**Kick-off: driverless scrubber-dryer**

Our contract-cleaning customers can't staff night shifts in car parks, malls and stations. They want a scrubber-dryer that washes and dries hard floors by itself, and that an attendant can also ride and steer by hand between areas.

**Volume and cost.** 300 machines a year. Parts and materials at most €14,000 a machine; tooling at most €150,000 in all.

**Work**
- Working width 750 mm, with at least 40 kg pressing on the brushes.
- 75 L of clean water, 50 L of recovered water.
- The floor must be left dry in bends as well as on straights.
- 24 V supply, 2,000 W at most, four hours on a charge.
- Travel at 1 m/s or more; ramps up to 8° with a full clean tank.

**Where it must fit**
- Turn round in an aisle 2.0 m wide.
- Ride in goods lifts with a clear door of 1,100 mm and a car 1,600 mm deep, with nobody aboard.
- No higher than 1,600 mm, so that people can see over it.
- At most 450 kg with empty tanks.

**People**
- It must carry a standing attendant (1,000 N) and take 500 N sideways on a handhold without tipping.
- It must stop when it touches something, and carry a stop button. IEC 63327 applies.
- Cleaners change brushes and squeegee blades without tools.

**Environment.** Indoors and under cover; dirty water, grit and detergent every day.

**How we make things.** We are a mid-sized maker of cleaning machines with our own machining, sheet-metal, welding, coating and assembly shops. Outside suppliers give us castings, forgings, extrusions, gears, rubber, electronics and plastics by every usual moulding, forming and printing route. Drives, sensors and batteries come from catalogues.

**Design reasoning**

**What the ramp, the aisle and the lift ask**

1. **Load cases.** The machine may weigh 407 kg empty and 482 kg with clean water, so 4,730 N. On 8° with 3% rolling resistance the drive must give 4,730 × (0.139 + 0.03) × 0.125 m = 100 N m at a 250 mm wheel. With a 1,000 N rider it is 121 N m.

**Drying the floor in a bend**

2. **Brushes, squeegee and drive wheel swivel as one head.** The alternative is a fixed deck in front and a squeegee at the rear axle. With brushes 900 mm ahead of that axle, a bend of 1 m radius throws them √(1² + 0.9²) − 1 = 0.35 m outward, while a squeegee 75 mm wider on each side covers only 75 mm. On the swivelling head the blades trail about 350 mm behind the drive wheel. The rear blade is 942 mm wide and covers the brushes with 96 mm to spare on each side.

3. **One driven wheel in front, two free ones behind.** Two driven rear wheels would also turn on the spot, but the swivelling head needs its steering motor in any case, so they would only add a second traction motor, gearbox and driver. The cost aim decides for one. Turned 90°, the head swings the machine about its rear axle. The furthest tip roller sweeps 1,293 mm, and the head needs 513 mm on the other side: 1,806 mm of aisle.

4. **Three 260 mm discs.** Their centres lie at 0 and ±245 mm, so they cover 750 mm with 15 mm of overlap. Two 380 mm discs would save a motor, but clear the wheel only about 220 mm ahead of the swivel. Their edges then lie 453 mm from the bumper's centre, against 389 mm for three. The bumper would reach 64 mm further ahead and strike sooner at the foot of a ramp.

**Pressing and lifting the brushes**

5. **The deck's own weight is the brush pressure.** A pressing actuator would need force control. A 10 mm stainless plate weighs 16.3 kg, three motors 20.0 kg and three brushes 4.3 kg: 40.6 kg, and about 44 kg with hubs, lugs and skirts. Each brush needs some 145 N × 0.4 × 0.1 m = 6 N m; its motor gives 13.

6. **Parallel links lift it 60 mm and keep it level.** The actuator pushes a 95 mm upright and the arms are 260 mm long: 435 × 260 / 95 = 1,190 N of its 2,000 N. Its push-only nut lets the deck float. Pivots run in acetal, which needs no grease in dirty water.

**Passing hoses and power through a turning neck**

7. **A hollow spindle with 78 mm clear bore.** The 38 mm suction hose stands on the axis and turns in its cuffs; cables and the water line hang round it. Slip rings and a rotary union would allow endless turning, but cost more and dislike dirty water. The range is ±135°; over 0.8 m of free cable that is 170° a metre.

8. **Two taper roller bearings, 100 × 140, back to back.** The wheel's peak thrust is 200 / 0.125 = 1,600 N. At 506 mm below the bearings' middle it makes 810 N m, or 13 kN on each at 63 mm spacing. In the 100/84 mm spindle that is 16 MPa. The hoses set the bore, not the load.

9. **Steering.** Turning at standstill, the still brushes ask 435 N × 0.4 × 0.27 m = 47 N m; tyre and squeegee add an estimated 60. A 200 W servo through 50:1 and 80/18 teeth gives 0.64 × 222 × 0.7 = 100 N m, 200 at peak, so this is a short overload. A flanged bearing under the pinion relieves the gearbox.

10. **Traction.** A bought wheel drive gives 88 N m rated and 200 peak, so the ramp is a short overload. At 505°/s it runs 1.1 m/s.

**Picking up, settling and reusing the water**

11. **A curved squeegee on four drag links.** Two castors set the blade fold at 3 mm. A rope lifts it, and pulls only, so the blades follow the floor. Knobs and thumb screws release beam and blades by hand.

12. **50 L must serve 75 L.** A second pump returns settled water through a strainer, a mesh and three cartridges to the clean tank. A ball float guards the vacuum motor. Four posts carry the recovery tank's roof round its hatch against 12 kPa.

**Mass low, length short**

13. **The battery lies between the rear wheels, with the tanks above.** 240 Ah at 24 V is 5,760 Wh, or 1,440 W for four hours. The rider's step folds up against the rear, so it adds nothing to the length in a lift. The rear wheels stand outside the body, 720 mm apart; inside it, at 502 mm, a pull on the handhold would tip the machine too soon. Each 32 mm axle runs through side plate and well plate, so 5 kN on one wheel, 90 mm further out, bends it with 450 N m, or 140 MPa.

**Skins and structure at 300 a year**

14. **Formed ABS covers and rotationally moulded HDPE tanks.** An injection mould at an assumed €100,000 would add €111 to each of 900 covers over three years, and two would break the tooling limit. Forming asks for draft, even walls and routed openings; the tanks take spin-welded threaded bosses.

15. **Laser-cut, bent and welded steel for the frame.** It needs no casting patterns. The plates of deck and squeegee, which stand in the dirty water, are stainless.

**Knowing when to stop**

16. **Two air cushions, 22 mm thick, wrap the front of the head.** They start 70 mm up; at 34 mm they would strike at the foot of any ramp over 4.3°. A rubber apron below them, slit so that it bends at such a foot, is there to keep toes off the brushes. The cushions, the stop button and the computer's watchdog open a safety relay, which drops the drive supply and sets the brakes. A lowered step with nobody on it does the same.

**Making**
- Frame, head, brackets: S235, laser, edge rounding, brake, weld, powder coat.
- Deck and squeegee: 304, laser, edge rounding, passivated; beam of rolled 6061 bar.
- Lift arms and links: S355 plate, laser, edge rounding, reamed.
- Electronics box, lid liner, hinge backing: 5052, laser, edge rounding; the box is bent.
- Neck, spindle, axles, gear, pinion: turned; journals ground, teeth hobbed.
- Bushes, pulley, liner: turned acetal.
- Covers: vacuum-formed. Tanks and mast: HDPE, rotationally moulded. Bumper cushions: soft PVC, likewise.
- Blades, skirts, apron, gasket: cut from sheet.
- Bought: drives, actuators, battery, pumps, vacuum motor, filters, wheels, bearings, sensors, drivers, computer.

**Assembly and service**
1. Weld the chassis with a mandrel through each pair of axle holes, and coat it; fit stub axles.
2. Build neck, bearings and spindle on the bench; bolt in, then add gear and steering drive.
3. Bolt on the head frame; fit the wheel drive.
4. Hang deck and squeegee; add cover, actuators and bumper.
5. Fit electronics and pumps, then tanks and console posts.
6. Slide in the battery; add its door, the step and the rear wheels.
7. Fit console, lid, mast, steering wheel, nose and side panels; prove the stop circuit.

Six thumb screws free the bumper and bare the brushes, which hold by magnets.

**Check against the brief**
None of the changes that the contact stop still asks for is in the model yet, and each of them holds up its release.
- Width 750 mm: met. Brush load: met, about 44 kg.
- Clean water, 75 L: to be tested. The tank holds about 77 L to the brim, but the filler's lower edge stands at about 75 L, so there is no slack; if the test falls short, the filler must move up. Recovered water: met, 50 L stands about 55 mm below the standpipes' tops.
- Dry bends: to be tested.
- 24 V: met. 2,000 W: met; the drivers' common limit is set to 1,670 W, since pumps, actuators and electronics can take some 330 W besides. Four hours: to be tested; it holds up to 1,440 W on average, and the draw while scrubbing has still to be added up.
- Speed: met, 1.1 m/s.
- 8° ramp: torque met for short climbs, 100 N m of 200; wet grip to be tested. The drive wheel must put down 100 / 0.125 = 800 N, or 970 N with a rider, who stands behind the rear axle and so lightens it; its load on the slope has to be worked out first. A sharp foot is met: the cushions, 452 mm ahead of the wheel, need 452 × tan 8° = 64 mm and start 70 mm up, since the tread wears. The computer lifts the deck before such a foot, as the front brush needs 395 × tan 8° = 56 mm of its 60. Whether a shoe still trips the cushions, and whether the apron holds it off the brushes, has to be tested.
- Aisle: met, 1,806 mm. Lift: met, 963 mm wide and 1,381 mm long. Height: met, 1,417 mm. Mass: met, 407 kg.
- Rider, 1,000 N: to be tested; the step's tail bears about 2.5 kN with the feet in the middle of the mat, and over 4 kN at the tread's edge, for which tail, axle and tray have yet to be calculated. Tipping backward: met on the level, still to be worked out on the ramp; from that edge the rider makes 1,000 × 0.406 = 406 N m about the rear axle, while wheel drive and lifted deck alone hold (24 × 0.8 + 44 × 0.965) × 9.81 = 605 N m.
- Handhold, 500 N: not shown yet; an estimate gives 555 N with empty tanks. With a track of 502 mm about 430 N would lift a rear wheel with the head straight (estimate), so 720 mm holds 430 × 720 / 502 = 617 N; turned towards the pull, the lifted deck takes off 44 × 9.81 × 0.165 / 1.15 = 62 N, as its weight hangs 165 mm out and the handhold is 1.15 m up. The 430 N must give way to a sum from the model's centre of mass, and a pull test in that pose has to prove the margin. The rear wheels stick out of the body by some 100 mm, but stay within the head's width.
- Tool-free changes: met for the blades. For the brushes, to be tested: the bumper's switch leads must first be unplugged at the junction box above the head cover.
- Stop button: met. Contact stop: missed outside the bumper; the squeegee's tip rollers stand some 63 mm further out on each side and trip nothing. They must give way on springs and trip switches, on a lead that pulls apart with the beam, and contact strips must run round body and rear wheels; all of these open the safety relay. IEC 63327 and daily dirty water: to be tested. The cushion's 16 mm of stroke stops the machine only at creeping speed; above that it relies on lidars and cameras, and none looks astern. Safety-rated scanners, on the head and astern, must open the relay before contact; the speed from which that stops it on a wet floor has to be tested. With the step down, scanner and strip astern must be muted, or the rider would stop the machine. Still to be worked out are the rollers' springs and switches, the strips' course round the wheels, and the scanners' places and fields.
- Laser-cut edges: several lie within reach and would cut people if they stayed sharp, so every plate, the aluminium ones too, has its edges rounded between laser and press brake.
- Cost and tooling: not costed; the safety scanners are dear and must fit into the €14,000 too. Parts and moulds must be priced before release. One traction drive, formed covers and laser-cut steel serve them.

Weak spots, all still open:
- Deck and squeegee don't roll with the floor's cross-fall; bristles and blades take it up. How much they can take has to be worked out; beyond that, both need a pivot that lets them roll.
- The battery comes out only after the pedal or step is removed; a quick-release mount for the pedal would cure that, together with plugs in the step's leads, which cross the battery's way.
- The clean tank has no hatch, and the debris basket empties only through its mouth. As the tank also takes recycled water, it needs an opening for cleaning, and the basket a lid.
- The side panels cover most of the fan grilles, so warm air returns to the bay. The panels need louvres there, which aren't in the model yet; a four-hour run must then show that the drivers stay cool.

design.py (build123d, millimetres) builds the pieces and their assembly, and ends with product, the parts list, where each made piece names the folder of its shop programs. Its other words: bodies: what moves as one, the first standing still; joins: how the copies of a body hold; joints: a tree, each at 0 in the pose drawn; stops: copies that meet at the end of a range; loops: pins that close a linkage; couples: gears, screws, belts and cables; rolls: how it runs on the floor; cables: drawn only; order: each copy with the way it comes from, and how far; show: about six seconds of the product at work; along: threaded on before the wire is fixed; carries: the load of its use; yearly: how many are made in a year; spec: the ratings, loads, sizes and flows of such a product; drives: what moves each axis. Part 1 of 5:

FILE: design.py
"""Driverless scrubber-dryer whose 750 mm brush head swivels 270 degrees together with its drive wheel.

The origin lies on the floor under the swivel axis. The machine drives toward -y; its left side is +x.
Outlines are lists of corners, (u, v) or (u, v, radius); side outlines are in (y, z).
"""

from contextlib import contextmanager
from functools import cache
from math import acos, asin, atan2, cos, degrees, dist, pi, radians, sin, sqrt, tan

from build123d import *


ADD, CUT, KEEP = Mode.ADD, Mode.SUBTRACT, Mode.INTERSECT
X, Y, Z = Vector(1, 0, 0), Vector(0, 1, 0), Vector(0, 0, 1)
PLAN, SIDE, FACE = Plane.XY, Plane.YZ, Plane.XZ  # their offsets run along +z, +x and -y
SIDES = (1, -1)
HERE, MIDDLE = Location(), [(0, 0)]


def polar(r, angle, centre=(0, 0)):
    return centre[0] + r * cos(radians(angle)), centre[1] + r * sin(radians(angle))


def ring(r, count, start=0, centre=(0, 0)):
    return [polar(r, start + k * 360 / count, centre) for k in range(count)]


def corners(u, v, centre=(0, 0)):
    return [(centre[0] + a * u, centre[1] + b * v) for a in SIDES for b in SIDES]


def twins(*spots):
    return [(s * u, v) for u, v in spots for s in SIDES]


def rect(u0, u1, v0, v1, r=0):
    return [(u0, v0, r), (u1, v0, r), (u1, v1, r), (u0, v1, r)]


def both(half):
    """A symmetric outline from its half at +u."""
    return [*half, *[(-p[0], *p[1:]) for p in half[::-1]]]


def slot(p, q, width):
    """The corners of a slot with round ends at p and q."""
    a = degrees(atan2(q[1] - p[1], q[0] - p[0]))
    return [(*polar(width / sqrt(2), a + turn, end), width / 2) for turn, end in ((-45, q), (45, q), (135, p), (225, p))]


def spot(plane, u, v, w=0):
    return plane.from_local_coords((u, v, w))


def yz(plane, v, w=0):
    """A point of a tilted plane, as a corner of a side outline."""
    return tuple(spot(plane, 0, v, w))[1:]


def tilted(y, z, angle):
    return Plane(Location((0, y, z), (angle, 0, 0)))


def facet(p, q, r):
    """The plane through three points that run anticlockwise as seen from outside."""
    return Plane(origin=p, z_dir=(Vector(q) - Vector(p)).cross(Vector(r) - Vector(p)))


def pair(plane):
    """A plane on the left side and its twin on the right."""
    return [plane, Plane(*[(-v.X, v.Y, v.Z) for v in (plane.origin, plane.x_dir, plane.z_dir)])]


def seat(plane, point, along):
    """The plane with its origin under a point and its x nearest to a direction."""
    n = plane.z_dir
    return Plane(Vector(point) - n * (Vector(point) - plane.origin).dot(n), along - n * along.dot(n), n)


def within(frame, plane):
    """A plane of the machine in the coordinates of a piece that stands on frame."""
    return Plane(frame.location.inverse() * plane.location)


def on(plane, spots=MIDDLE, w=0, side=1):
    """Places at spots of a plane's offset w, with z along its normal (side 1) or against it (-1)."""
    return [plane.location * Location((*p, w), (0 if side > 0 else 180, 0, 0)) for p in spots]


def each(planes, spots=MIDDLE, w=0, side=1):
    return [place for plane in planes for place in on(Plane(plane) if isinstance(plane, Location) else plane, spots, w, side)]


# ---------------------------------------------------------------- sizes

CLEAR = {3: 3.4, 4: 4.5, 5: 5.5, 6: 6.6, 8: 9, 10: 11}  # ISO 273, medium
PITCH = {3: 0.5, 4: 0.7, 5: 0.8, 6: 1, 8: 1.25, 10: 1.5, 20: 2.5}  # ISO 261, coarse
SWITCH_HOLE = 22.5  # IEC 60947-5-1 panel hole
NUT_HOLE, SOCKET_HOLE, FITTING_HOLE, GROMMET_HOLE, PORT_HOLE, LEAD_HOLE, CLINCH_HOLE, HINGE_NUT_HOLE = 6, 14, 25, 48, 60, 18, 8.7, 5.4
NUT_L, NUT_SLEEVE = 12, 5  # a rivet nut's length, and its plain part: the wall and the fold
# The tanks' threads are brass, moulded blind into HDPE bosses whose cones are spin-welded into the wall: the moulds take no inserts
TANK_INSERT, LAMP_INSERT, INSERT_END = (20, 28, 17), (10, 16, 14), 3  # a boss's shank, cone and length; its closed end
SQUEEZE = 0.4  # rubber parts stand so much proud of their holes all round
FITTING_D, FITTING_H, SEAL_FLANGE, RING_Z = 19, 16, 3, -8
THIN, LIGHT, MEDIUM, STOUT, HEAVY = 2, 3, 4, 5, 8  # sheet and plate
FIT_UP = 0.4  # air on each side of what goes between welded or bent walls

# Skin
HALF = 272  # half width of chassis and tanks
SKIN, GAP = 3, 0.2  # wall of the formed covers, and the air under their rims
PANEL_DEPTH, LID_DEPTH, CAP_DEPTH = 18, 14, 8
NOSE_Z, NOSE_R = 538, 12
SLOPE = tilted(0, 950, 24)  # top of the recovery tank
LID_SEAT = SLOPE.offset(GAP)
TOP = LID_SEAT.offset(LID_DEPTH)
CAP_SEAT = TOP.offset(GAP)
RIM = tilted(590, 1074, -15)  # where the console stands on the tanks
CONSOLE_SEAT = RIM.offset(GAP)
FRONT = tilted(-268, NOSE_Z, 70)  # front of the nose
FASCIA_SEAT = FRONT.offset(GAP)
NOSE = tilted(-90, NOSE_Z, 75)  # rear rim of the nose
CHEEK_CORNERS = (110, -268, NOSE_Z), (266, -132, NOSE_Z), (142, -140, 890)
CHEEK = facet(*CHEEK_CORNERS)
SHOULDER = facet((138, -146, 901), (272, -14, 922), (254, 28, 978))
FLANK = Plane(spot(NOSE, HALF, 0), z_dir=X + NOSE.z_dir * tan(radians(5)))
CHEEK_EYES = pair(seat(CHEEK, (226, -68, 856), FLANK.z_dir.cross(-CHEEK.z_dir)))
NOSE_SCREWS = twins((80, 60), (80, 250))
NOSE_WINDOW = rect(-63, 63, 112, 218, 12)
NOSE_NOTCH = both([(u, FRONT.to_local_coords(spot(TOP, 0, v)).Y, 12) for u, v in ((76, -43), (90, 60))])
PANEL = [(-88, 526, 35), (663, 504, 70), (793, 1016, 12), (394, 1123, 12), (14, 916, 50)]
PLATE_STUDS, RECOVERY_STUD, CLEAN_STUD = [(15, 660), (550, 560), (550, 735)], (260, 1020), (730, 985)
SCOOP, SCOOP_DEPTH = [(215, 972), (400, 1088), (492, 1064), (607, 866)], 13
SCOOP_SLOT = ((416, 1058), (468, 1044), 13)
RADAR_PAD = rect(-32, 84, 558, 610, 14)
FASCIA = ((82, 2), (102, 22), (136, 390))  # corners of its side edge
FASCIA_CREASE, FASCIA_CHIN = 72, 8
FASCIA_STUDS = twins((80, 105), (100, 340))
EYE_V = 334
EYE_WINDOW = rect(-41, 41, EYE_V - 16, EYE_V + 16, 15)
HOOD = both([(54, 106, 16), (60, 204, 16)])
HOOD_FLOOR = tilted(107, PANEL_DEPTH - 3, -30)
HOOD_ROOF = tilted(186, -4, 50)
CAP = ((134, -150), (98, -43))  # corners of its side edge
PROJECTOR_V, PROJECTOR_SCREWS = -92, twins((24, 0))
LID = both([(73, -36, 14), (84, 40, 8), (256, 40, 12), (252, 380, 12)])
TOP_COVER = both([(252, 384, 12), (248, 526, 20), (214, 580, 14)])
TOP_POCKET, TOP_SCREWS = (52, 42), twins((172, 478))
TOP_NOTCH = rect(-42, 42, 455, 600, 5)
HINGE_X, HINGE_V, HINGE_RISE, HINGE_HOLES = 150, 382, 5, (12, 16)
KNOB_V, LID_OPEN = 18, 85
CONSOLE_H, CONSOLE_HALF, CONSOLE_END = 105, 289, 210
DESK = RIM.offset(CONSOLE_H)
HANDLES = pair(Plane(spot(RIM, 257, 70, 60), RIM.y_dir, X + RIM.z_dir))
HANDLE_HOLES, HANDLE_H = twins((62, 0)), 58
SCREEN_V, SCREEN_HOLES, SCREEN_BODY = 112, corners(108, 67), (98, 60)
SCREEN_WINDOW = both([(SCREEN_BODY[0] + 1, SCREEN_V + s * (SCREEN_BODY[1] + 1), 5) for s in (-1, 1)])
STOP_AT, KEY_AT, DIRECTION_AT = (168, 108), (168, -15), (168, 35)
MAST_WINDOW = rect(-41, 41, 418, 557, 4)
CAMERA_HOLES, CAMERA_WINDOW = twins((44, 0)), rect(-37, 37, -12, 12, 4)
LIGHT_HOLES = twins((108, 0))
FRONT_LIGHTS = pair(seat(FLANK, spot(NOSE, HALF, 198, 15), NOSE.y_dir))
REAR_LIGHTS = pair(Plane((HALF, 750, 790), NOSE.y_dir, X))

# Mast and steering wheel
LIDAR_Y, LIDAR_Z, LIDAR_D, LIDAR_H, LIDAR_SCREWS = 355, 1243, 104, 102, [*twins((22, 20)), (0, 34)]
BEACON_Z, MAST_HALF, MAST_WALL, MAST_R, MAST_FOOT = 1362, 44, 4, 6, (402, 1100)
BEACON_HOLE, BEACON_LEAD = 9, (14, LIDAR_Y + 20)  # for its rivet nut; diameter and y of the hole for its lead
MAST_SLEEVE = (8, 5)  # diameter and length of the sleeves that its screws clamp
MAST_BAY = (LIDAR_Y + LIDAR_D / 2 + 3, LIDAR_Z + LIDAR_H + 2)
STEER = tilted(516, 1233, -33)
MAST = [
    (280, MAST_FOOT[1], 0), (yz(STEER, 58)[0], MAST_FOOT[1], 10), (*yz(STEER, 58), 10), (*yz(STEER, -46), 6), (423, BEACON_Z, 20),
    (280, BEACON_Z, 0), (280, MAST_BAY[1], 0), (*MAST_BAY, 3), (MAST_BAY[0], LIDAR_Z, 3), (280, LIDAR_Z, 0),
]
MAST_SCREWS = [(440, 1190), (440, 1236)]
STEER_SCREWS, STEER_HOLE, LIDAR_HOLE = ring(21, 3, 90), 60, 24
WHEEL_D, WHEEL_GRIP, WHEEL_RISE = 305, 30, 94  # 25 of finger room over the mast, ISO 13854

# Tanks
CLEAN_WALL, RECOVERY_WALL, TANK_R, TANK_GAP = 5, 7, 14, 11  # 75 L clean; 50 L recovered, under 12 kPa of vacuum
SHELF_Z, SHELF_T, TANK_SPLIT = 800, 6, 576
DUCT, DUCT_Z = (60, 20, 2), (770, 1066)  # box tube between the tanks
SHELF_REAR, RECOVERY_ROOF = TANK_SPLIT - DUCT[1] / 2, RIM.offset(-SHELF_T - 2)
POST_X, POST_HALF, POST_FOOT, POST_TOP = 220, 30, twins((15, 532)), twins((15, -58))
POST_FEET, POST_TOPS = ([(s * POST_X + u, v) for s in SIDES for u, v in spots] for spots in (POST_FOOT, POST_TOP))
SEAM_Z, REAR_Y = 576, 928
CLEAN_FRONT = TANK_SPLIT + TANK_GAP
CLEAN_TANK = [(CLEAN_FRONT, SEAM_Z, 20), (REAR_Y, SEAM_Z, 20), (REAR_Y, 740, 200), (*yz(RIM, 254, 92), 16), (*yz(RIM, 216, 92), 16), (*yz(RIM, 216), 4), (*yz(RIM, (CLEAN_FRONT - RIM.origin.Y) / RIM.y_dir.Y), 20)]
CLEAN_TANK += [(CLEAN_FRONT + depth, z + rise, 20) for z in (910, 740) for depth, rise in ((0, 24), (8, 0), (0, -24))]  # beads in its front wall
FILLER = seat(facet((0, REAR_Y, 740), (0, *CLEAN_TANK[3][:2]), (1, REAR_Y, 740)), (0, 868, 1055), X)
FILLER_HOLE, GASKET_T = 40, 8
LID_LINER, HINGE_BACKING = rect(-210, 210, 140, 373, 12), rect(-200, 200, 391, 426, 6)
HATCH_RIM, HATCH_RISE, HATCH = rect(-222, 222, 142, 362, 60), 2.5, rect(-190, 190, 170, 336, 30)  # its lip stays dry with 50 L on an 8 degree ramp
ROOF_POST_D, ROOF_POST_X, ROOF_POST_Y, RECOVERY_FLOOR = 25, 75, (116, 350), SHELF_Z + RECOVERY_WALL
ROOF_POST_H = [SLOPE.offset(-RECOVERY_WALL).intersect(Axis((0, y, 0), Z)).Z - RECOVERY_FLOOR for y in ROOF_POST_Y]
RECOVERY_RIBS = [rect(y - 25, y + 25, 835, top, 20) for y, top in ((150, 970), (350, 1050), (490, 1050))]
CLEAN_RIBS = [rect(622, 672, 690, 1010, 20)]
CLEAN_CREASES = [slot(yz(RIM, 224), yz(RIM, 286), 9), rect(700, 752, 592, 606, 5)]
RECOVERY_BOLTS = [(x, y) for x in (-215, 0, 215) for y in (85, 272, 450)] + twins((110, 170), (110, 375))  # they tie the floor down against the vacuum
CLEAN_BOLTS, CONSOLE_BOLTS = corners(160, 85, (0, 775)), twins((200, 160))
LEVEL_PROBES, PROBE_LENGTHS, VENT_AT, RETURN_AT = ((-120, -75), (-130, 165)), (240, 440), (-175, 55), (-120, 78)
PIPE_D, HOSE_BORE, SUCTION_AT, VACUUM_AT = 38, 32, (-70, 272), (110, 272)
SUCTION_Z, VACUUM_Z, PIPE_TOP = 770, 764, 1040  # both standpipes end 55 above the level of 50 L
HOOD_R, HOOD_REACH, HOOD_H, MOUTH_D, BALL_D, CAGE_DEPTH = 30, 70, 23, 34, 45, 80  # sieve and float valve
OUTLET, ELBOW, INLET_ELBOW = (-45, -85, -50), (58, 45), (26, 45)  # the end of the vacuum motor's outlet; the two legs of each elbow
EXHAUST_AT = (VACUUM_AT[0] + OUTLET[0], VACUUM_AT[1] + OUTLET[1] - ELBOW[0])
STRAINER_AT, DRAIN_AT, BARB_D, BARB_L, DRAIN_SPIGOT = (160, 532), (-155, 500), 10, 25, 40
CLEAN_PORTS = [(-70, 640), (70, 640), (160, 770)]  # outlet, dock fill, drain

# Chassis
MAIN_Z, MAIN_T, MAIN_FRONT, MAIN_REAR, SILL_Z = 488, 12, -121, 585, 468
MAIN_TOP, INNER = MAIN_Z + MAIN_T, HALF - STOUT
BULKHEAD = [(495, MAIN_Z), (495, 160), (645, 70), (800, 70)]
WHEEL_R, WHEELBASE, REAR_TRACK = 125, 800, 720  # the rear wheels stand outside the body, against a pull on the handhold
AXLE = (WHEELBASE, WHEEL_R)
SIDE_PLATE = [(MAIN_FRONT, MAIN_Z), (140, MAIN_Z), (162, SILL_Z), (495, SILL_Z, 6), *BULKHEAD[1:3], (WHEELBASE + 60, 70, 20), (WHEELBASE + 60, 215, 10), (940, 215), (940, SEAM_Z), (MAIN_REAR, SEAM_Z, 6), (MAIN_REAR, SHELF_Z, 6), (-16, SHELF_Z, 6), (-87, NOSE_Z - 3), (MAIN_FRONT, NOSE_Z - 3)]
SIDE_WINDOW = rect(60, 515, 574, 752, 30)
GRILLES, FAN, FAN_SCREWS = [(228, 536), (412, 536)], (60, 29.5), corners(25, 25)
AIR_INLETS, AIR_INLET, AIR_SCREWS = [(-145, 179), (-145, 397)], rect(-68, 68, -17, 17, 8), twins((80, 0))
SHELF_SCREWS = [(y, 778) for y in (40, 290, 540)]
WELL_X = 209
WELL = [(660, 70), (REAR_Y - STOUT, 70, 30), (REAR_Y - STOUT, SEAM_Z - STOUT), (620, SEAM_Z - STOUT), (620, 330, 40), (500, 240), (500, 174), (530, 152), (660, 100)]
TRAY_Z, DOOR_Y, DOOR_TOP = 160, 882, 452
BATTERY, BATTERY_BOLTS = (200, 545, 850, 280), twins((150, 864))  # half width, front, rear, height
BATTERY_PLUG, PLUG_BODY, PLUG_NOSE, PLUG_H = (70, 863, 370), rect(-28, 28, -12, 12, 3), rect(-24, 24, -9, 9, 3), 55
DOOR_SCREWS = [(900, z) for z in (230, 432, 512, 556)]
DOOR_PORTS = COCK_AT, CHARGER_AT, ISOLATOR_AT = (160, 482), (60, 536), (-60, 536)
DRAIN_PORT, DRAIN_THREAD, DRAIN_RISE, DRAIN_HOSE, DRAIN_CLIP = (DRAIN_AT[0], 484), 40, 25, (28, 280), (70, 484)
PEDAL_AT, PEDAL, PEDAL_SCREWS, PEDAL_PIVOT, PEDAL_SWING = (-105, 300), rect(-50, 50, -65, 65, 8), corners(43, 50), (52, 11), 8
MAT_AT, MAT, STEP_LEAD, STEP_SWITCH = (105, 320), rect(-75, 75, -95, 95, 10), (172, 184), (909, 380)
STEP_PIVOT, STEP_TOP, STEP_TAIL, STEP_MAGNET = (908, 142), 440, 70, (0, 400)
STEP_AXLE_D, STEP_HOLE, CLIP_GROOVE, CLIP_T = 16, 16.2, 12, 1.3  # bright bar, DIN 6799 clips
NOSE_BOLTS = twins((110, -98), (230, -98))
FILL_LIGHT_Y, FILL_LIGHT_SCREWS, SPOUT_AT = -236, twins((40, 0)), (200, -152)
CANISTER_AT = (165, 398)
CANISTER_SCREWS, CANISTER_PORTS, CANISTER_ELBOW, CANISTER_WINDOW = ring(48, 3), [(-39, -14), (-19, -14)], 24, rect(-50, -8, -25, 22, 5)
CAP_STUDS = ring(70, 3)
CAP_NOTCH = [(0, 103)], 10  # place and diameter of the notch by which a wheel cap is prised off

# Swivel
NECK_D, NECK_Z, NECK_TOP, NECK_PILOT, NECK_FLANGE = 162, 440, 550, 156, 192
NECK_COLLAR, NECK_WAIST = 176, (450, MAIN_Z - 14)
NECK_BOLTS = ring(87, 6, 30)
TAPER_BORE, TAPER_D, TAPER_W = 100, 140, 25  # ISO 355 bearing 32920
SEAT_R = (TAPER_D - 0.03) / 2  # N6
JOURNAL_R, SLIDING_R, GEAR_SEAT_R = ((TAPER_BORE + over) / 2 for over in (0.03, -0.02, -0.1))  # lower cone n6, adjusted cone g6, gear
TAPER_Z = (462, NECK_TOP - TAPER_W)
SEAL_BORE, SEAL_D, SEAL_W = 120, 150, 12  # DIN 3760 shaft seal
CROWN_Z, CROWN_D, SPINDLE_BORE, SPINDLE_TOP = 428, 220, 84, 601
LINER_BORE, LINER_FLANGE, LINER_Z, LOOM_R = 78, 92, (422, 613), 29
CROWN_TOP = CROWN_Z + HEAVY
DOWEL_D, DOWEL_R, DOWEL_ANGLE, DOWEL_FLOAT = 6, 51, 20, 1  # ISO 2338 pins on the bolt circle
CROWN_BOLTS, CROWN_DOWELS = [p for a in (-40, 0, 40) for p in ring(DOWEL_R, 2, a)], ring(DOWEL_R, 2, DOWEL_ANGLE)
DOWEL_SLOT = [polar(DOWEL_R + s * DOWEL_FLOAT, DOWEL_ANGLE) for s in SIDES]  # end centres of the crown's slot, H7 across
MODULE, GEAR_TEETH, PINION_TEETH, BACKLASH = 2.5, 80, 18, 0.15
GEAR_H, GEAR_FACE, PINION_FACE, PINION_Z = 30, 20, 24, 558
GEAR_TOP = NECK_TOP + GEAR_H
PINION_AT = (MODULE * (GEAR_TEETH + PINION_TEETH) / 2, 0)
PINION_JOURNAL, PINION_BEARING, BEARING_BLOCK, BEARING_BOLTS = 25, 16, (60, 100, 40), [(0, -37.5), (0, 37.5)]  # flange unit UFL005
KEY_W, KEY_H, KEY_L, KEY_DEPTH, KEY_Z = 8, 7, 22, 4, 563  # DIN 6885 A key
BRIDGE_Z, BRIDGE_LEGS, BRIDGE_HALF, BRIDGE_FOOT, GUARD_Z = 605, (-116, 175), 104, 80, MAIN_TOP + 11
BRIDGE_TOP, BRIDGE_MIDDLE, GUARD_SCREWS = BRIDGE_Z + STOUT, (sum(BRIDGE_LEGS) / 2, 0), (45, 95)
SERVO_PLATE, SERVO_SLOT = rect(70, 170, -80, 72, 6), 31  # the servo slides out forward, and its plate sets the backlash
SERVO_BOLTS = [(80, -62), (80, -40), (80, 40), (80, 62), (115, 62), (150, 62)]
BRIDGE_BOLTS = [(x, y) for x in (-146, 205) for y in (-55, 55)]
SERVO_SCREWS = ring(35, 4, 45)
SWIVEL, STOP_R, BUFFER_H = 135, 80, 22
STOPS, LIMITS = ([polar(STOP_R, 90 + s * a) for s in SIDES] for a in (SWIVEL + 24, SWIVEL + 8))

# Head
FORK_X = 85
FORK_OUT = FORK_X + HEAVY
PLAY, BUSH_FLANGE, BUSH_D, PIN_D = 0.5, 7, 14, 10
LINK_X, LINK_R = FORK_OUT + PLAY + BUSH_FLANGE, 13
COLUMN_Y, COLUMN_Z = 52, 275
FORK = [(-COLUMN_Y, CROWN_Z), (-COLUMN_Y, 412, 4), (-84, 412, 10), (-118, 362, 12), (-100, 338, 10), (-128, 272, 10), (-70, 200, 20), (-70, 78, 15), (162, 78, 12), (162, 156, 12), (128, 158, 0), (128, 264, 20), (COLUMN_Y, 268, 10), (COLUMN_Y, CROWN_Z)]
DRIVE_BOLTS = corners(45, 20)
HEAD_Z, HEAD_CENTRE, BAND_R, BAND_Z, BAND_ANGLE = 157, (0, -32), 392, 74, 86
HEAD_TOP = HEAD_Z + HEAVY
HEAD_ROOT_R = 20  # where the head plate, which carries the bumper, leaves the fork plates
BUMPER_T, BUMPER_Z, BUMPER_WALL = 22, (70, 172), 3  # clears the foot of an 8 degree ramp
APRON_T, APRON_Z = 3, 10
RIM_W, RIM_HALF, RIM_ANGLES = 28, 25, (-31, -149)
RIM_SCREWS = [polar(BAND_R - RIM_W / 2 - 2, a) for a in (-20, 0, 20)]
FORK_HOLES, BRACKET_HOLES = [(-36, 413), (-14, 413)], [(-152, 358), (-137, 358)]
COVER_H, COVER_R, COVER_HALF, COVER_END = 103, 345, 322, 138
COVER_SEAT, COVER_RAMP = PLAN.offset(HEAD_TOP + GAP), tilted(-366, 220, 40)
COVER_SLOT = rect(-122, 122, -178, 200, 20)
COVER_NOTCH = (-282, -79, 40)  # from y, to y, height
COVER_POSTS = twins((150, -225), (220, 50))
BRUSH_D, BRUSHES = 260, [(0, -265), *twins((245, -115))]
BRUSH_SCREWS, NOZZLE_R = ring(59, 4, 45), 82
NOZZLES = [(-NOZZLE_R, BRUSHES[0][1]), *[(x, y + NOZZLE_R) for x, y in BRUSHES[1:]]]
NOZZLE_ANGLES, NOZZLE_REACH, NOZZLE_RISE = (62, 180, 0), 20, 11  # level barbs keep the hoses under the head plate when the deck is up
MANIFOLD_AT = (0, -160)
HUB_Z, HUB_MAGNETS, HUB_DOGS = (32, 45, 53, 60), ring(42, 3, 60), ring(42, 3)
DECK_Z, DECK_T, LIFT = 60, 10, 60  # the floating deck's own weight presses the brushes
DECK_TOP = DECK_Z + DECK_T
HOSE_Z, LEAD_Z = DECK_TOP + NOZZLE_RISE, DECK_TOP + 126  # the brush motors' leads leave their end caps, over the head plate when the bristles are worn
DECK = both([(100, -375, 70), (372, -170, 70), (366, -40, 20), (326, 112, 10), (270, 112, 10), (230, 10, 30), (116, 10, 20), (116, -130, 6)])
DECK_LINK, CRANK_PIVOT, LOWER_PIVOT, SHAFT_D, SHAFT_FLATS, SHAFT_BUSH_D = 260, (105, 240), (105, 118), 20, 14, 24
SHAFT_HOLE, FLATS_PLAY, FLATS_LEAD = SHAFT_D + 0.2, 0.03, 0.5  # the shaft's ground flats in the arms' broached ones, so that both arms lift together
DECK_ANGLE = degrees(asin(LIFT / 2 / DECK_LINK))
DECK_PINS = [polar(DECK_LINK, 180 + DECK_ANGLE, p) for p in (CRANK_PIVOT, LOWER_PIVOT)]
RAM_X, RAM_FOOT, RAM_PIN, RAM_CLOSED, RAM_BOSS = 120.5, (-100, 360), (105, 335), 195, (22, 15)  # closed, it lets the deck sink 31 below the floor
SKIRTS = pair(Plane((349, 50, DECK_TOP), (*polar(1, 105), 0), (*polar(1, 15), 0)))
SKIRT_HALF, SKIRT_BOLTS, SKIRT_SCREWS = 95, twins((40, -22)), [(u, -24) for u in (-70, 0, 70)]
BOOM_TILT = -17
BOOM = tilted(112, 425, BOOM_TILT)
BOOM_HALF, BOOM_LENGTH, PULLEY_AT, PULLEY_R = 30, 318, (372, 280), 20
BOOM_DEPTH, EAR_FROM, EAR_DEPTH = 48, 262, 24
BOOM_FOOT, BOOM_REST, BOOM_RAM = yz(BOOM, -22, -27), yz(BOOM, 140, -48.05), 252  # the rope draws the actuator's tube down on its rest; run right out, it lets the squeegee sink 18
ROPE_KEEPER, KEEPER_D = polar(PULLEY_R + 6.5, 15, PULLEY_AT), 5  # ISO 8752 pin that keeps the slack rope in its groove
SENSOR_HALF, SCANNER, SCANNER_SCREWS = 34, tilted(-238, 362, 30), twins((18, 12))
LAMP_AT = (-188, 380)
JUNCTION_SCREWS, JUNCTION_DEPTH = twins((60, 300)), 36
FRONT_SOCKETS, REAR_SOCKETS = [(x, z) for z in (315, 293) for x in (32, -32, 0)], [(x, 304) for x in (26, 0, -26)]  # M12, IEC 61076-2-101

# Squeegee
BEAM_R, BEAM_CENTRE, BEAM_ANGLE, BEAM_W, BEAM_Z = 630, (0, -280), 46, 50, (30, 55)
BLADE_T, STRAP_ANGLES, THUMB_SHOULDER = 3, range(-40, 41, 16), 4.7  # each blade has its own thumb screws, whose shoulders limit the squeeze to 10%
ROLLER_D, ROLLERS = 80, [polar(BEAM_R, 90 + s * 44.5, BEAM_CENTRE) for s in SIDES]
KNOBS = [polar(BEAM_R, 90 + s * 13, BEAM_CENTRE) for s in SIDES]
PORT_AT, PORT_D, EYE_AT = polar(BEAM_R, 95, BEAM_CENTRE), 32, (0, 296)
DRAG_LINK, DRAG_DROP, DRAG_PIVOTS = 150, 15, [(145, 140), (145, 95)]
DRAG_ANGLE = degrees(asin(DRAG_DROP / DRAG_LINK))
DRAG_SWING = DRAG_ANGLE + degrees(asin((LIFT - DRAG_DROP) / DRAG_LINK))
DRAG_PINS = [polar(DRAG_LINK, -DRAG_ANGLE, p) for p in DRAG_PIVOTS]
CARRIER_TOP = BEAM_Z[1] + STOUT
CASTOR_D, CASTOR_TRAIL, CASTOR_REACH, CASTOR_Z, BLADE_FOLD = 50, 20, 80, 84, 3  # the blades fold before the castors bear; their stems adjust by 10
CASTOR_ANGLE = 20  # beside the thumb screws, so that the wheels swing right round
CASTOR_ARMS, ARM_SCREWS = [Plane(Location((*polar(BEAM_R, 90 - s * CASTOR_ANGLE, BEAM_CENTRE), 0), (0, 0, -s * CASTOR_ANGLE))) for s in SIDES], twins((11, -4))
CASTORS = [spot(arm, 0, CASTOR_REACH, BLADE_FOLD) for arm in CASTOR_ARMS]

# Equipment bay
BOX_HALF, BOX_Y, BOX_TOP, BOX_PORTS, BOX_PORT_Z = 235, (150, 426), 610, ((-170, 198, 130), (-170, 15, 157)), 578
BOX_MIDDLE, BOX_FOOT, BOX_RIM = (0, sum(BOX_Y) / 2), (253, 100), (222, 100)
BOX_SCREWS, BOX_LID_SCREWS = corners(*BOX_FOOT, BOX_MIDDLE), corners(*BOX_RIM, BOX_MIDDLE)
BOARD_AT, BOARD, BOARD_T, BOARD_HOLES, BOARD_RISE = (12, 230), (140, 100), 1.6, corners(65, 45), 10
HEADERS = {  # pin 1 of the board's keyed sockets
    **{name: (x, 42) for name, x in (("Solution pump", -38), ("Water valve", -24), ("Doser", -10), ("Recycling pump", 4), ("lamps", 18), ("fans", 32), ("rider", 44))},
    "supply": (25, 10),
    **{name: (x, -43) for name, x in (("nose", -56), ("limits", -45), ("levels", -29), ("steering", -16), ("can", -1), ("safety", 15), ("actuators", 31))},
}
MAIN_PORT = (135, 545)
FILTER_AT, FILTER_SCREWS, VACUUM_SCREWS = (20, 500), twins((112, 0)), ring(82, 3, 90)
BOXED = {  # x, y, length, width, height
    "Computer": (-150, 288, 150, 170, 50),
    "Servo driver": (160, 230, 130, 100, 40),
    "Brush driver": (160, 345, 130, 100, 36),
    "Converter": (12, 315, 130, 46, 30),
    "Safety relay": (12, 372, 110, 46, 32),
}
LOOSE = {  # x, y, length, width, height
    "Contactor": (-215, 468, 84, 55, 60),
    "Main fuse": (-224, 542, 76, 76, 30),
    "Key relay": (-220, 70, 66, 36, 36),
    "Solution pump": (-70, 470, 130, 56, 52),
    "Recycling pump": (88, 470, 126, 56, 52),
    "Water valve": (-72, 535, 70, 36, 40),
    "Doser": (52, 535, 76, 40, 44),
    "Detergent can": (216, 485, 92, 90, 180),
}


# ---------------------------------------------------------------- sketches and features


def rounded(points):
    """For each corner, the start, middle and end of its arc; a sharp corner has no middle."""
    turns = []
    for k, (here, r) in enumerate(points):
        if not r:
            turns.append((here, None, here))
            continue
        a, b = ((points[(k + step) % len(points)][0] - here).normalized() for step in (-1, 1))
        half = acos(a.dot(b)) / 2
        turns.append((here + a * (r / tan(half)), here + (a + b).normalized() * (r / sin(half) - r), here + b * (r / tan(half))))
    return turns


def anticlockwise(points):
    return points if sum(p[0] * q[1] - p[1] * q[0] for p, q in zip(points, [*points[1:], points[0]])) > 0 else points[::-1]


def trace(points, closed=False):
    """Straights and arcs through a list of corners."""
    turns, edges = rounded([(Vector(*p[:2]), p[2] if len(p) > 2 else 0) for p in points]), []
    for k, (start, middle, end) in enumerate(turns):
        if middle is not None:
            edges.append(Edge.make_three_point_arc(start, middle, end))
        ahead = turns[(k + 1) % len(turns)][0]
        if (closed or k < len(turns) - 1) and (ahead - end).length > 1e-5:
            edges.append(Edge.make_line(end, ahead))
    return Wire(edges)


def outline(points):
    """The sketch inside a list of corners."""
    return Face(trace(anticlockwise(points), closed=True))


def shrunk(points, by):
    """The corners of an outline that is moved inward all round."""
    points, out = anticlockwise(points), []
    for p, before, after in zip(points, [points[-1], *points], [*points[1:], points[0]]):
        a, b = (Vector(*p[:2]) - Vector(*before[:2])).normalized(), (Vector(*after[:2]) - Vector(*p[:2])).normalized()
        q = Vector(*p[:2]) + Z.cross(a + b) * (by / (1 + a.dot(b)))
        out.append((q.X, q.Y, p[2] and (p[2] - by if a.cross(b).Z > 0 else p[2] + by)))
    return out


def moved(points, by):
    return [(p[0] + by[0], p[1] + by[1], *p[2:]) for p in points]


def folded(points, t, r=None):
    """The section of a sheet that lies to the left of a line of corners, bent to the inner radius r."""
    ways = [(Vector(*q) - Vector(*p)).normalized() for p, q in zip(points, points[1:])]
    near, far = [], []
    for p, a, b in zip(points, [ways[0], *ways], [*ways, ways[-1]]):
        q, turn, inner = Vector(*p) + Z.cross(a + b) * (t / (1 + a.dot(b))), a.cross(b).Z, r or t
        radii = (0, 0) if abs(turn) < 1e-6 else (inner + t, inner) if turn > 0 else (inner, inner + t)
        near.append((*p, radii[0]))
        far.append((q.X, q.Y, radii[1]))
    return near + far[::-1]


def sector(r0, r1, middle, half, centre=(0, 0)):
    """The sketch of a part of a ring, half degrees to each side of the direction middle."""
    inner, outer = ([polar(r, middle + k * half, centre) for k in (-1, 0, 1)] for r in (r0, r1))
    return Face(Wire([Edge.make_line(inner[0], outer[0]), Edge.make_three_point_arc(*outer), Edge.make_line(outer[2], inner[2]), Edge.make_three_point_arc(*inner[::-1])]))


def hexagon(flats):
    return ring(flats / sqrt(3), 6)


def double_d(d, flats):
    """The sketch of a shaft's end with two flats."""
    with BuildSketch() as end:
        Circle(d / 2)
        Rectangle(d + 2, flats, mode=KEEP)
    return end.sketch


def gear_outline(teeth):
    """The sketch of a spur gear with 20 degree involute teeth, one of them on +x."""
    pitch, involute = MODULE * teeth / 2, lambda a: tan(a) - a
    base, tip, root = pitch * cos(radians(20)), pitch + MODULE - 0.02, pitch - 1.25 * MODULE
    radii = [max(base, root) + (tip - max(base, root)) * k / 4 for k in range(5)]
    halves = [degrees((pi * MODULE / 2 - BACKLASH) / (2 * pitch) + involute(radians(20)) - involute(acos(base / r))) for r in radii]
    edges = []
    for k in range(teeth):
        a, step = k * 360 / teeth, 360 / teeth
        for s in SIDES:
            edges.append(Edge.make_spline([Vector(polar(r, a + s * h)) for r, h in zip(radii, halves)]))
            if base > root:
                edges.append(Edge.make_line(polar(root, a + s * halves[0]), polar(base, a + s * halves[0])))
        edges.append(Edge.make_three_point_arc(*[polar(tip, a + s * halves[-1]) for s in (-1, 0, 1)]))
        edges.append(Edge.make_three_point_arc(*[polar(root, a + b) for b in (halves[0], step / 2, step - halves[0])]))
    return Face(Wire(edges))


def pad(plane, sketch, start, end, mode=ADD):
    """Extrudes a sketch, or a list of corners, between two offsets of a plane."""
    sketch = outline(sketch) if isinstance(sketch, list) else sketch
    extrude(plane.offset(start) * sketch, amount=end - start, dir=plane.z_dir, mode=mode)


def bosses(plane, spots, d, start, end, mode=ADD):
    """A pattern of round bosses between two offsets of a plane."""
    with Locations(*[plane.location * Pos(*p, (start + end) / 2) for p in spots]):
        Cylinder(d / 2, abs(end - start), mode=mode)


def holes(plane, spots, d, start, end):
    """A pattern of holes between two offsets of a plane."""
    bosses(plane, spots, d, start, end, CUT)


def turned(profile, place=HERE, mode=ADD):
    """Revolves corners (radius, z) about the z of a place."""
    revolve(place * (FACE * outline(profile)), Axis.Z.located(place), mode=mode)


def faceted(planes, r, inset=0):
    """The body behind all planes, its edges rounded to r; with inset, the room inside that wall."""
    with BuildPart() as body:
        Box(4000, 4000, 4000)
        for plane in planes:
            split(bisect_by=plane.offset(-r), keep=Keep.BOTTOM)
        offset(amount=r - inset, kind=Kind.ARC)
    return body.part


def bank(p, q, draft):
    """The drafted wall that stands on the edge from p to q of an anticlockwise outline."""
    return Plane((*p[:2], 0), z_dir=(Vector(*q[:2]) - Vector(*p[:2])).normalized().cross(Z) + Z * tan(radians(draft)))


def tray(points, height, r, inset=0, draft=5, below=6):
    """A drafted pad on an outline with its top edge rounded to r; with inset, the room inside that wall."""
    foot = shrunk(points, inset / cos(radians(draft)) - below * tan(radians(draft)))
    with BuildPart() as body:
        extrude(PLAN.offset(-below) * outline(foot), amount=height - inset + below, taper=draft)
        fillet(body.edges().group_by(Axis.Z)[-1], r - inset)
    return body.part


def formed(body):
    """Adds a cover of even wall whose rim lies on z = 0; body(inset) gives its outside and its inside."""
    add(body(0))
    add(body(SKIN), mode=CUT)
    split(bisect_by=PLAN, keep=Keep.TOP)


def feet(unit):
    """The two screw holes of a bought unit in the equipment bay."""
    x, y, length = unit[:3]
    return moved(twins((length / 2 - 6, 0)), (x, y))


# ---------------------------------------------------------------- covers: vacuum-formed ABS


@cache
def nose_body(inset):
    chin = Plane(spot(NOSE, 0, -75), z_dir=-NOSE.y_dir + NOSE.z_dir * tan(radians(5)))  # trimmed off after forming
    back = Plane(spot(NOSE, 0, 0, -30), z_dir=-NOSE.z_dir)
    return faceted([within(NOSE, p) for p in (FRONT, TOP, chin, back, *pair(FLANK), *pair(CHEEK), *pair(SHOULDER))], NOSE_R, inset)


NOSE_EYES = [Plane(FRONT.location * Pos(0, EYE_V)), *CHEEK_EYES]


def make_nose():
    with BuildPart() as nose:
        formed(nose_body)
        split(bisect_by=within(NOSE, PLAN.offset(NOSE_Z)), keep=Keep.TOP)
        pad(within(NOSE, FRONT), NOSE_NOTCH, -200, 0, CUT)
        holes(within(NOSE, TOP), [(0, PROJECTOR_V)], SOCKET_HOLE, -8, 2)
        pad(within(NOSE, FRONT), NOSE_WINDOW, -8, 2, CUT)
        holes(within(NOSE, FRONT), NOSE_SCREWS, CLEAR[6], -8, 2)
        holes(within(NOSE, FRONT), FASCIA_STUDS, SOCKET_HOLE, -8, 2)
        for eye in NOSE_EYES:
            pad(within(NOSE, eye), CAMERA_WINDOW, -8, 2, CUT)
            holes(within(NOSE, eye), CAMERA_HOLES, NUT_HOLE, -8, 2)
        for light in FRONT_LIGHTS:
            holes(within(NOSE, light), LIGHT_HOLES + MIDDLE, NUT_HOLE, -8, 2)
    return nose.part


@cache
def fascia_body(inset):
    chin = facet((0, 0, FASCIA_CHIN), (1, 0, FASCIA_CHIN), (0, FASCIA_CREASE, PANEL_DEPTH))
    walls = [bank((0, FASCIA[0][1]), FASCIA[0], 10), *pair(bank(*FASCIA[:2], 10)), *pair(bank(*FASCIA[1:], 10))]
    return faceted([PLAN.offset(PANEL_DEPTH), chin, within(FASCIA_SEAT, CAP_SEAT.offset(CAP_DEPTH)), Plane((0, 0, -16), z_dir=-Z), *walls], 7, inset)


def make_fascia():
    with BuildPart() as fascia:
        formed(fascia_body)
        for window in (EYE_WINDOW, HOOD):
            pad(PLAN, window, 0, PANEL_DEPTH + 1, CUT)
    return fascia.part


def make_camera_hood():
    """The pocket in the fascia from which a depth camera looks down at the floor."""
    with BuildPart() as pocket:
        pad(PLAN, shrunk(HOOD, 2.6), -40, PANEL_DEPTH + 1)
        split(bisect_by=HOOD_FLOOR, keep=Keep.TOP)
        split(bisect_by=HOOD_ROOF, keep=Keep.TOP)
    with BuildPart() as hood:
        pad(PLAN, shrunk(HOOD, 0.3), -40, PANEL_DEPTH)
        split(bisect_by=HOOD_FLOOR.offset(-SKIN), keep=Keep.TOP)
        split(bisect_by=HOOD_ROOF.offset(-SKIN), keep=Keep.TOP)
        pad(PLAN, shrunk(HOOD, -7), PANEL_DEPTH - SKIN - 2.1, PANEL_DEPTH - SKIN - 0.1)
        add(pocket.part, mode=CUT)
        pad(HOOD_ROOF, CAMERA_WINDOW, -24, 1, CUT)
        holes(HOOD_ROOF, CAMERA_HOLES, NUT_HOLE, -4, 1)
    return hood.part


@cache
def cap_body(inset):
    walls = [*pair(bank(*CAP, 15)), bank(CAP[1], (0, CAP[1][1]), 15)]
    return faceted([PLAN.offset(CAP_DEPTH), within(CAP_SEAT, FRONT.offset(-0.5)), Plane((0, 0, -16), z_dir=-Z), *walls], 6, inset)


def make_nose_cap():
    with BuildPart() as cap:
        formed(cap_body)
        holes(PLAN, moved(PROJECTOR_SCREWS + MIDDLE, (0, PROJECTOR_V)), CLEAR[4], 0, CAP_DEPTH)
    return cap.part


@cache
def panel_body(inset):
    first, high, _, last = SCOOP
    floor = facet((*first, PANEL_DEPTH), (*last, PANEL_DEPTH), (*high, PANEL_DEPTH - SCOOP_DEPTH))
    with BuildPart() as scoop:
        pad(PLAN, rect(150, 680, 820, 1100), -20, PANEL_DEPTH + 2)
        for plane in (floor, *[Plane(Pos(0, 0, PANEL_DEPTH) * bank(p, q, 50).location) for p, q in zip(SCOOP, SCOOP[1:])]):
            split(bisect_by=plane.offset(-inset), keep=Keep.TOP)
    with BuildPart() as body:
        add(tray(PANEL, PANEL_DEPTH, 8, inset, draft=8))
        add(Pos(0, 0, PANEL_DEPTH) * tray(RADAR_PAD, 7, 6, inset, draft=20))
        add(scoop.part, mode=CUT)
    return body.part


@cache
def make_left_panel():
    with BuildPart() as panel:
        formed(panel_body)
        pad(PLAN, slot(*SCOOP_SLOT), 0, PANEL_DEPTH, CUT)
    return panel.part


def make_right_panel():
    with BuildPart() as panel:
        mirror(make_left_panel(), about=SIDE)
    return panel.part


@cache
def lid_body(inset):
    return tray(LID, LID_DEPTH, 6, inset)


def hinge_holes(side):
    return [(s * HINGE_X + u, HINGE_V + side * v) for s in SIDES for u, v in twins(HINGE_HOLES)]


def make_lid():
    with BuildPart() as lid:
        formed(lid_body)
        holes(PLAN, hinge_holes(-1), CLEAR[4], 0, LID_DEPTH)
        holes(PLAN, [(0, KNOB_V)], NUT_HOLE, 0, LID_DEPTH)
    return lid.part


@cache
def top_cover_body(inset):
    u, v = TOP_POCKET
    with BuildPart() as body:
        add(tray(TOP_COVER, LID_DEPTH, 6, inset))
        for centre in TOP_SCREWS:
            add(Pos(*centre, LID_DEPTH) * Rot(180, 0, 0) * tray(rect(-u, u, -v, v, 20), LID_DEPTH - SKIN, 4, -inset, draft=40, below=1), mode=CUT)
    return body.part


def make_top_cover():
    with BuildPart() as cover:
        formed(top_cover_body)
        pad(PLAN, TOP_NOTCH, -1, LID_DEPTH + 1, CUT)
        holes(PLAN, hinge_holes(1), CLEAR[4], 0, LID_DEPTH)
        holes(PLAN, TOP_SCREWS, CLEAR[4], -1, LID_DEPTH)
    return cover.part


@cache
def console_body(inset):
    walls = [*pair(bank((CONSOLE_HALF, 0), (CONSOLE_HALF, 1), 3)), bank((1, CONSOLE_END), (0, CONSOLE_END), 3), Plane((0, 0, -20), z_dir=-Z)]
    return faceted([*walls, *[within(CONSOLE_SEAT, p) for p in (SLOPE, DESK, *HANDLES)]], 9, inset)


def make_console():
    with BuildPart() as console:
        formed(console_body)
        pad(within(CONSOLE_SEAT, PLAN), MAST_WINDOW, 1100, 1250, CUT)
        pad(PLAN, SCREEN_WINDOW, 90, CONSOLE_H, CUT)
        holes(PLAN, moved(SCREEN_HOLES, (0, SCREEN_V)), NUT_HOLE, 90, CONSOLE_H)
        holes(PLAN, [STOP_AT, KEY_AT, DIRECTION_AT], SWITCH_HOLE, 90, CONSOLE_H)
        holes(within(CONSOLE_SEAT, SLOPE), TOP_SCREWS, NUT_HOLE, -6, 1)
        for handle in HANDLES:
            holes(within(CONSOLE_SEAT, handle), HANDLE_HOLES, CLEAR[6], -6, 1)
    return console.part


COVER_PLAN = both([(130, -COVER_R + 5, 300), (COVER_HALF, -215, 190), (COVER_HALF, COVER_END, 130)])


@cache
def head_cover_body(inset):
    height = COVER_H - GAP
    walls = [bank((0, -416), (1, -416), 5), *pair(bank((85, -416), (160, -380), 42)), *pair(bank((160, -380), (205, -250), 32)), bank((1, -200), (0, -200), 5)]
    with BuildPart() as body:
        add(tray(COVER_PLAN, height, 30, inset, draft=8))
        add(faceted([within(COVER_SEAT, COVER_RAMP), PLAN.offset(height - 1), Plane((0, 0, -34), z_dir=-Z), *walls], 24, inset))
    return body.part


def make_head_cover():
    front, rear, height = COVER_NOTCH
    with BuildPart() as cover:
        formed(head_cover_body)
        pad(PLAN, COVER_SLOT, -1, COVER_H + 1, CUT)
        pad(PLAN, rect(-COVER_R, COVER_R, front, rear), -1, height, CUT)
        holes(PLAN, COVER_POSTS, CLEAR[6], 0, COVER_H)
        holes(within(COVER_SEAT, COVER_RAMP), MIDDLE, SWITCH_HOLE, -SKIN - 1, 1)
    return cover.part


@cache
def wheel_cap_body(inset):
    with BuildPart() as body:
        turned([(0, -6), (106 - inset, -6), (102 - inset, 10 - inset, 7 - inset), (0, 10 - inset)])
    return body.part


def make_wheel_cap():
    with BuildPart() as cap:
        formed(wheel_cap_body)
        holes(PLAN, *CAP_NOTCH, 0, 10)
    return cap.part


# ---------------------------------------------------------------- tanks and mast: rotationally moulded HDPE


@cache
def mast_body(inset):
    """Its round front leans forward under the lidar."""
    r, (foot_y, foot_z) = MAST_HALF - inset, MAST_FOOT
    lean = (foot_y - LIDAR_Y) / (LIDAR_Z - foot_z)
    centres = [(LIDAR_Y + lean * (LIDAR_Z - z), z) for z in (foot_z - 10, LIDAR_Z + 30)] + [(LIDAR_Y + 6, BEACON_Z + 10)]
    with BuildPart() as body:
        loft([PLAN.offset(z) * outline(both([(r, y - r, r), (r, 600)])) for y, z in centres], ruled=True)
        pad(SIDE, shrunk(MAST, inset), -2 * MAST_HALF, 2 * MAST_HALF, KEEP)
        flats = [f for f in body.faces() if abs(f.center().X) < 1 and f.geom_type != GeomType.BSPLINE]
        fillet([e for f in flats for e in f.edges() if e.geom_type != GeomType.LINE or abs(e.center().X) > 1], MAST_R - inset)
    return body.part


RIDGE = TOP.offset(1).intersect(DESK.offset(1)).position
EAVES = [RIDGE - TOP.y_dir * 225, RIDGE + DESK.y_dir * 150]
ROOF = [(p.Y, p.Z, 11) for p in (EAVES[0], RIDGE, EAVES[1])] + [(p.Y, MAST_FOOT[1] - 30, 11) for p in EAVES[::-1]]


def make_mast():
    """The shroud that carries the lidar and the beacon."""
    column = [(0, LIDAR_Y)]
    with BuildPart() as mast:
        add(mast_body(0))
        add(mast_body(MAST_WALL), mode=CUT)
        pad(SIDE, ROOF, -MAST_HALF - 1, MAST_HALF + 1, CUT)
        holes(STEER, MIDDLE, STEER_HOLE, -MAST_WALL - 1, 1)
        holes(SIDE, MAST_SCREWS, MAST_SLEEVE[0] + 0.1, -MAST_HALF, MAST_HALF)
        holes(PLAN, moved(LIDAR_SCREWS, *column), CLEAR[4], LIDAR_Z - MAST_WALL, LIDAR_Z)
        holes(PLAN, column, LIDAR_HOLE, LIDAR_Z - MAST_WALL, LIDAR_Z)
        holes(PLAN, column, BEACON_HOLE, BEACON_Z - MAST_WALL, BEACON_Z)
        holes(PLAN, [(0, BEACON_LEAD[1])], BEACON_LEAD[0], BEACON_Z - MAST_WALL, BEACON_Z)
    return mast.part


def ribs(outlines, inset, depth=7, r=4):
    """Sinks grooves into both sides of a tank."""
    for points in outlines:
        groove = Plane((HALF, 0, 0), -Y, -X) * tray([(-y, z, corner) for y, z, corner in points], depth, r, -inset, draft=45, below=1)
        add([groove, groove.mirror(SIDE)], mode=CUT)

def insert_outline(size):
    d, cone, length = size
    return [(0, -length), (d / 2, -length), (d / 2, (d - cone) / 2), (cone / 2, 0), (0, 0)]


def insert_seats(places, size):
    for place in places:
        turned(insert_outline(size), place, CUT)


RECOVERY_INSERTS = on(PLAN, RECOVERY_BOLTS, SHELF_Z, -1)
CLEAN_INSERTS, LAMP_INSERTS = on(PLAN, CLEAN_BOLTS, SEAM_Z, -1) + on(RIM, CONSOLE_BOLTS), each(REAR_LIGHTS, LIGHT_HOLES)


@cache
def recovery_body(inset):
    planes = [SLOPE, RECOVERY_ROOF, NOSE.offset(-2), Plane((0, 0, SHELF_Z), z_dir=-Z), Plane((0, TANK_SPLIT - TANK_GAP, 0), z_dir=Y), *pair(SIDE.offset(HALF))]
    with BuildPart() as body:
        add(faceted(planes, TANK_R, inset))
        add(SLOPE * tray(HATCH_RIM, HATCH_RISE, TANK_R, inset, draft=45, below=inset + 3))
        ribs(RECOVERY_RIBS, inset)
    return body.part


def make_recovery_tank():
    floor = (SHELF_Z, SHELF_Z + RECOVERY_WALL)
    with BuildPart() as tank:
        add(recovery_body(0))
        add(recovery_body(RECOVERY_WALL), mode=CUT)
        pad(SLOPE, HATCH, -RECOVERY_WALL, HATCH_RISE + 1, CUT)
        holes(PLAN, [STRAINER_AT], FITTING_HOLE, *floor)
        holes(PLAN, [DRAIN_AT], HOSE_BORE, *floor)
        holes(PLAN, [SUCTION_AT, VACUUM_AT], GROMMET_HOLE, *floor)
        holes(RECOVERY_ROOF, LEVEL_PROBES[:1], FITTING_HOLE, -RECOVERY_WALL - 1, 1)
        holes(SIDE, [RECOVERY_STUD], SOCKET_HOLE, -HALF, HALF)
        insert_seats(RECOVERY_INSERTS, TANK_INSERT)
    return tank.part


def roof_post(height):
    with BuildPart() as post:
        bosses(PLAN, MIDDLE, ROOF_POST_D, 0, height + ROOF_POST_D)
        split(bisect_by=Plane((0, 0, height), z_dir=SLOPE.z_dir), keep=Keep.BOTTOM)
    return post.part


def make_front_roof_post():
    return roof_post(ROOF_POST_H[0])


def make_rear_roof_post():
    return roof_post(ROOF_POST_H[1])


@cache
def clean_body(inset):
    with BuildPart() as body:
        pad(SIDE, shrunk(CLEAN_TANK, inset), inset - HALF, HALF - inset)
        fillet(body.edges().filter_by(Axis.X, reverse=True), TANK_R - inset)
        for shoulder in HANDLES:
            split(bisect_by=shoulder.offset(-inset), keep=Keep.BOTTOM)
        ribs(CLEAN_RIBS, inset)
        ribs(CLEAN_CREASES, inset, 2, 1)
    return body.part


def make_clean_tank():
    floor = (SEAM_Z, SEAM_Z + CLEAN_WALL)
    with BuildPart() as tank:
        add(clean_body(0))
        add(clean_body(CLEAN_WALL), mode=CUT)
        holes(FILLER, MIDDLE, FILLER_HOLE, -CLEAN_WALL - 1, 1)
        holes(PLAN, CLEAN_PORTS, FITTING_HOLE, *floor)
        holes(RIM, [LEVEL_PROBES[1], VENT_AT, RETURN_AT], FITTING_HOLE, -CLEAN_WALL - 1, 1)
        holes(SIDE, [CLEAN_STUD], SOCKET_HOLE, -HALF, HALF)
        insert_seats(CLEAN_INSERTS, TANK_INSERT)
        insert_seats(LAMP_INSERTS, LAMP_INSERT)
    return tank.part


GASKET = shrunk(HATCH, -15), shrunk(HATCH, -2)  # soft closed-cell foam, squeezed 29% when the vacuum draws the lid down on its rim


def backing(points, side):
    with BuildPart() as plate:
        pad(PLAN, points, 0, LIGHT)
        holes(PLAN, hinge_holes(side), HINGE_NUT_HOLE, 0, LIGHT)
    return plate.part


def make_lid_liner():
    """Spans the hatch against the vacuum and backs the hinges."""
    return backing(LID_LINER, -1)


def make_hinge_backing():
    return backing(HINGE_BACKING, 1)


def make_lid_gasket():
    with BuildPart() as gasket:
        pad(PLAN, GASKET[0], 0, GASKET_T)
        pad(PLAN, GASKET[1], 0, GASKET_T, CUT)
    return gasket.part


PIPE_WALL, SUCTION_PIPE, VACUUM_PIPE = 2, PIPE_TOP - SUCTION_Z, PIPE_TOP - VACUUM_Z
PIPE_LEAD, PIPE_LEAD_ANGLE = 2.5, 20  # lead-in for the O-rings, ISO 3601-2


def tube(d, wall, length):
    with BuildPart() as piece:
        turned(rect(d / 2 - wall, d / 2, 0, length))
    return piece.part


def standpipe(length):
    """The section of a pipe with a lead-in at each end."""
    r = PIPE_D / 2
    tip = r - PIPE_LEAD * tan(radians(PIPE_LEAD_ANGLE))
    return [(r - PIPE_WALL, 0), (tip, 0), (r, PIPE_LEAD), (r, length - PIPE_LEAD), (tip, length), (r - PIPE_WALL, length)]


def make_suction_pipe():
    return round_piece(standpipe(SUCTION_PIPE))


def make_vacuum_pipe():
    return round_piece(standpipe(VACUUM_PIPE))


@cache
def bumper_body(inset):
    r, (low, high) = BAND_R + LIGHT + APRON_T + 0.1, BUMPER_Z
    with BuildPart() as body:
        pad(PLAN, sector(r + inset, r + BUMPER_T - inset, 0, BAND_ANGLE / 2 - degrees((3 + inset) / r)), low + inset, high - inset)
        fillet(body.edges(), 10 - inset)
    return body.part


BUMPER_PORT = (38, HEAD_Z - 15)  # the second is its height; it sits at the bumper's middle


def radial(angle, centre=(0, 0)):
    """The upright plane that looks outward from a centre."""
    return Plane((*centre, 0), (*polar(1, angle + 90), 0), (*polar(1, angle), 0))


def make_bumper():
    """An air cushion; a knock raises its pressure, which trips a switch."""
    with BuildPart() as bumper:
        add(bumper_body(0))
        add(bumper_body(BUMPER_WALL), mode=CUT)
        holes(radial(0), [(0, BUMPER_PORT[1])], 8, BAND_R, BAND_R + 12)
    return bumper.part
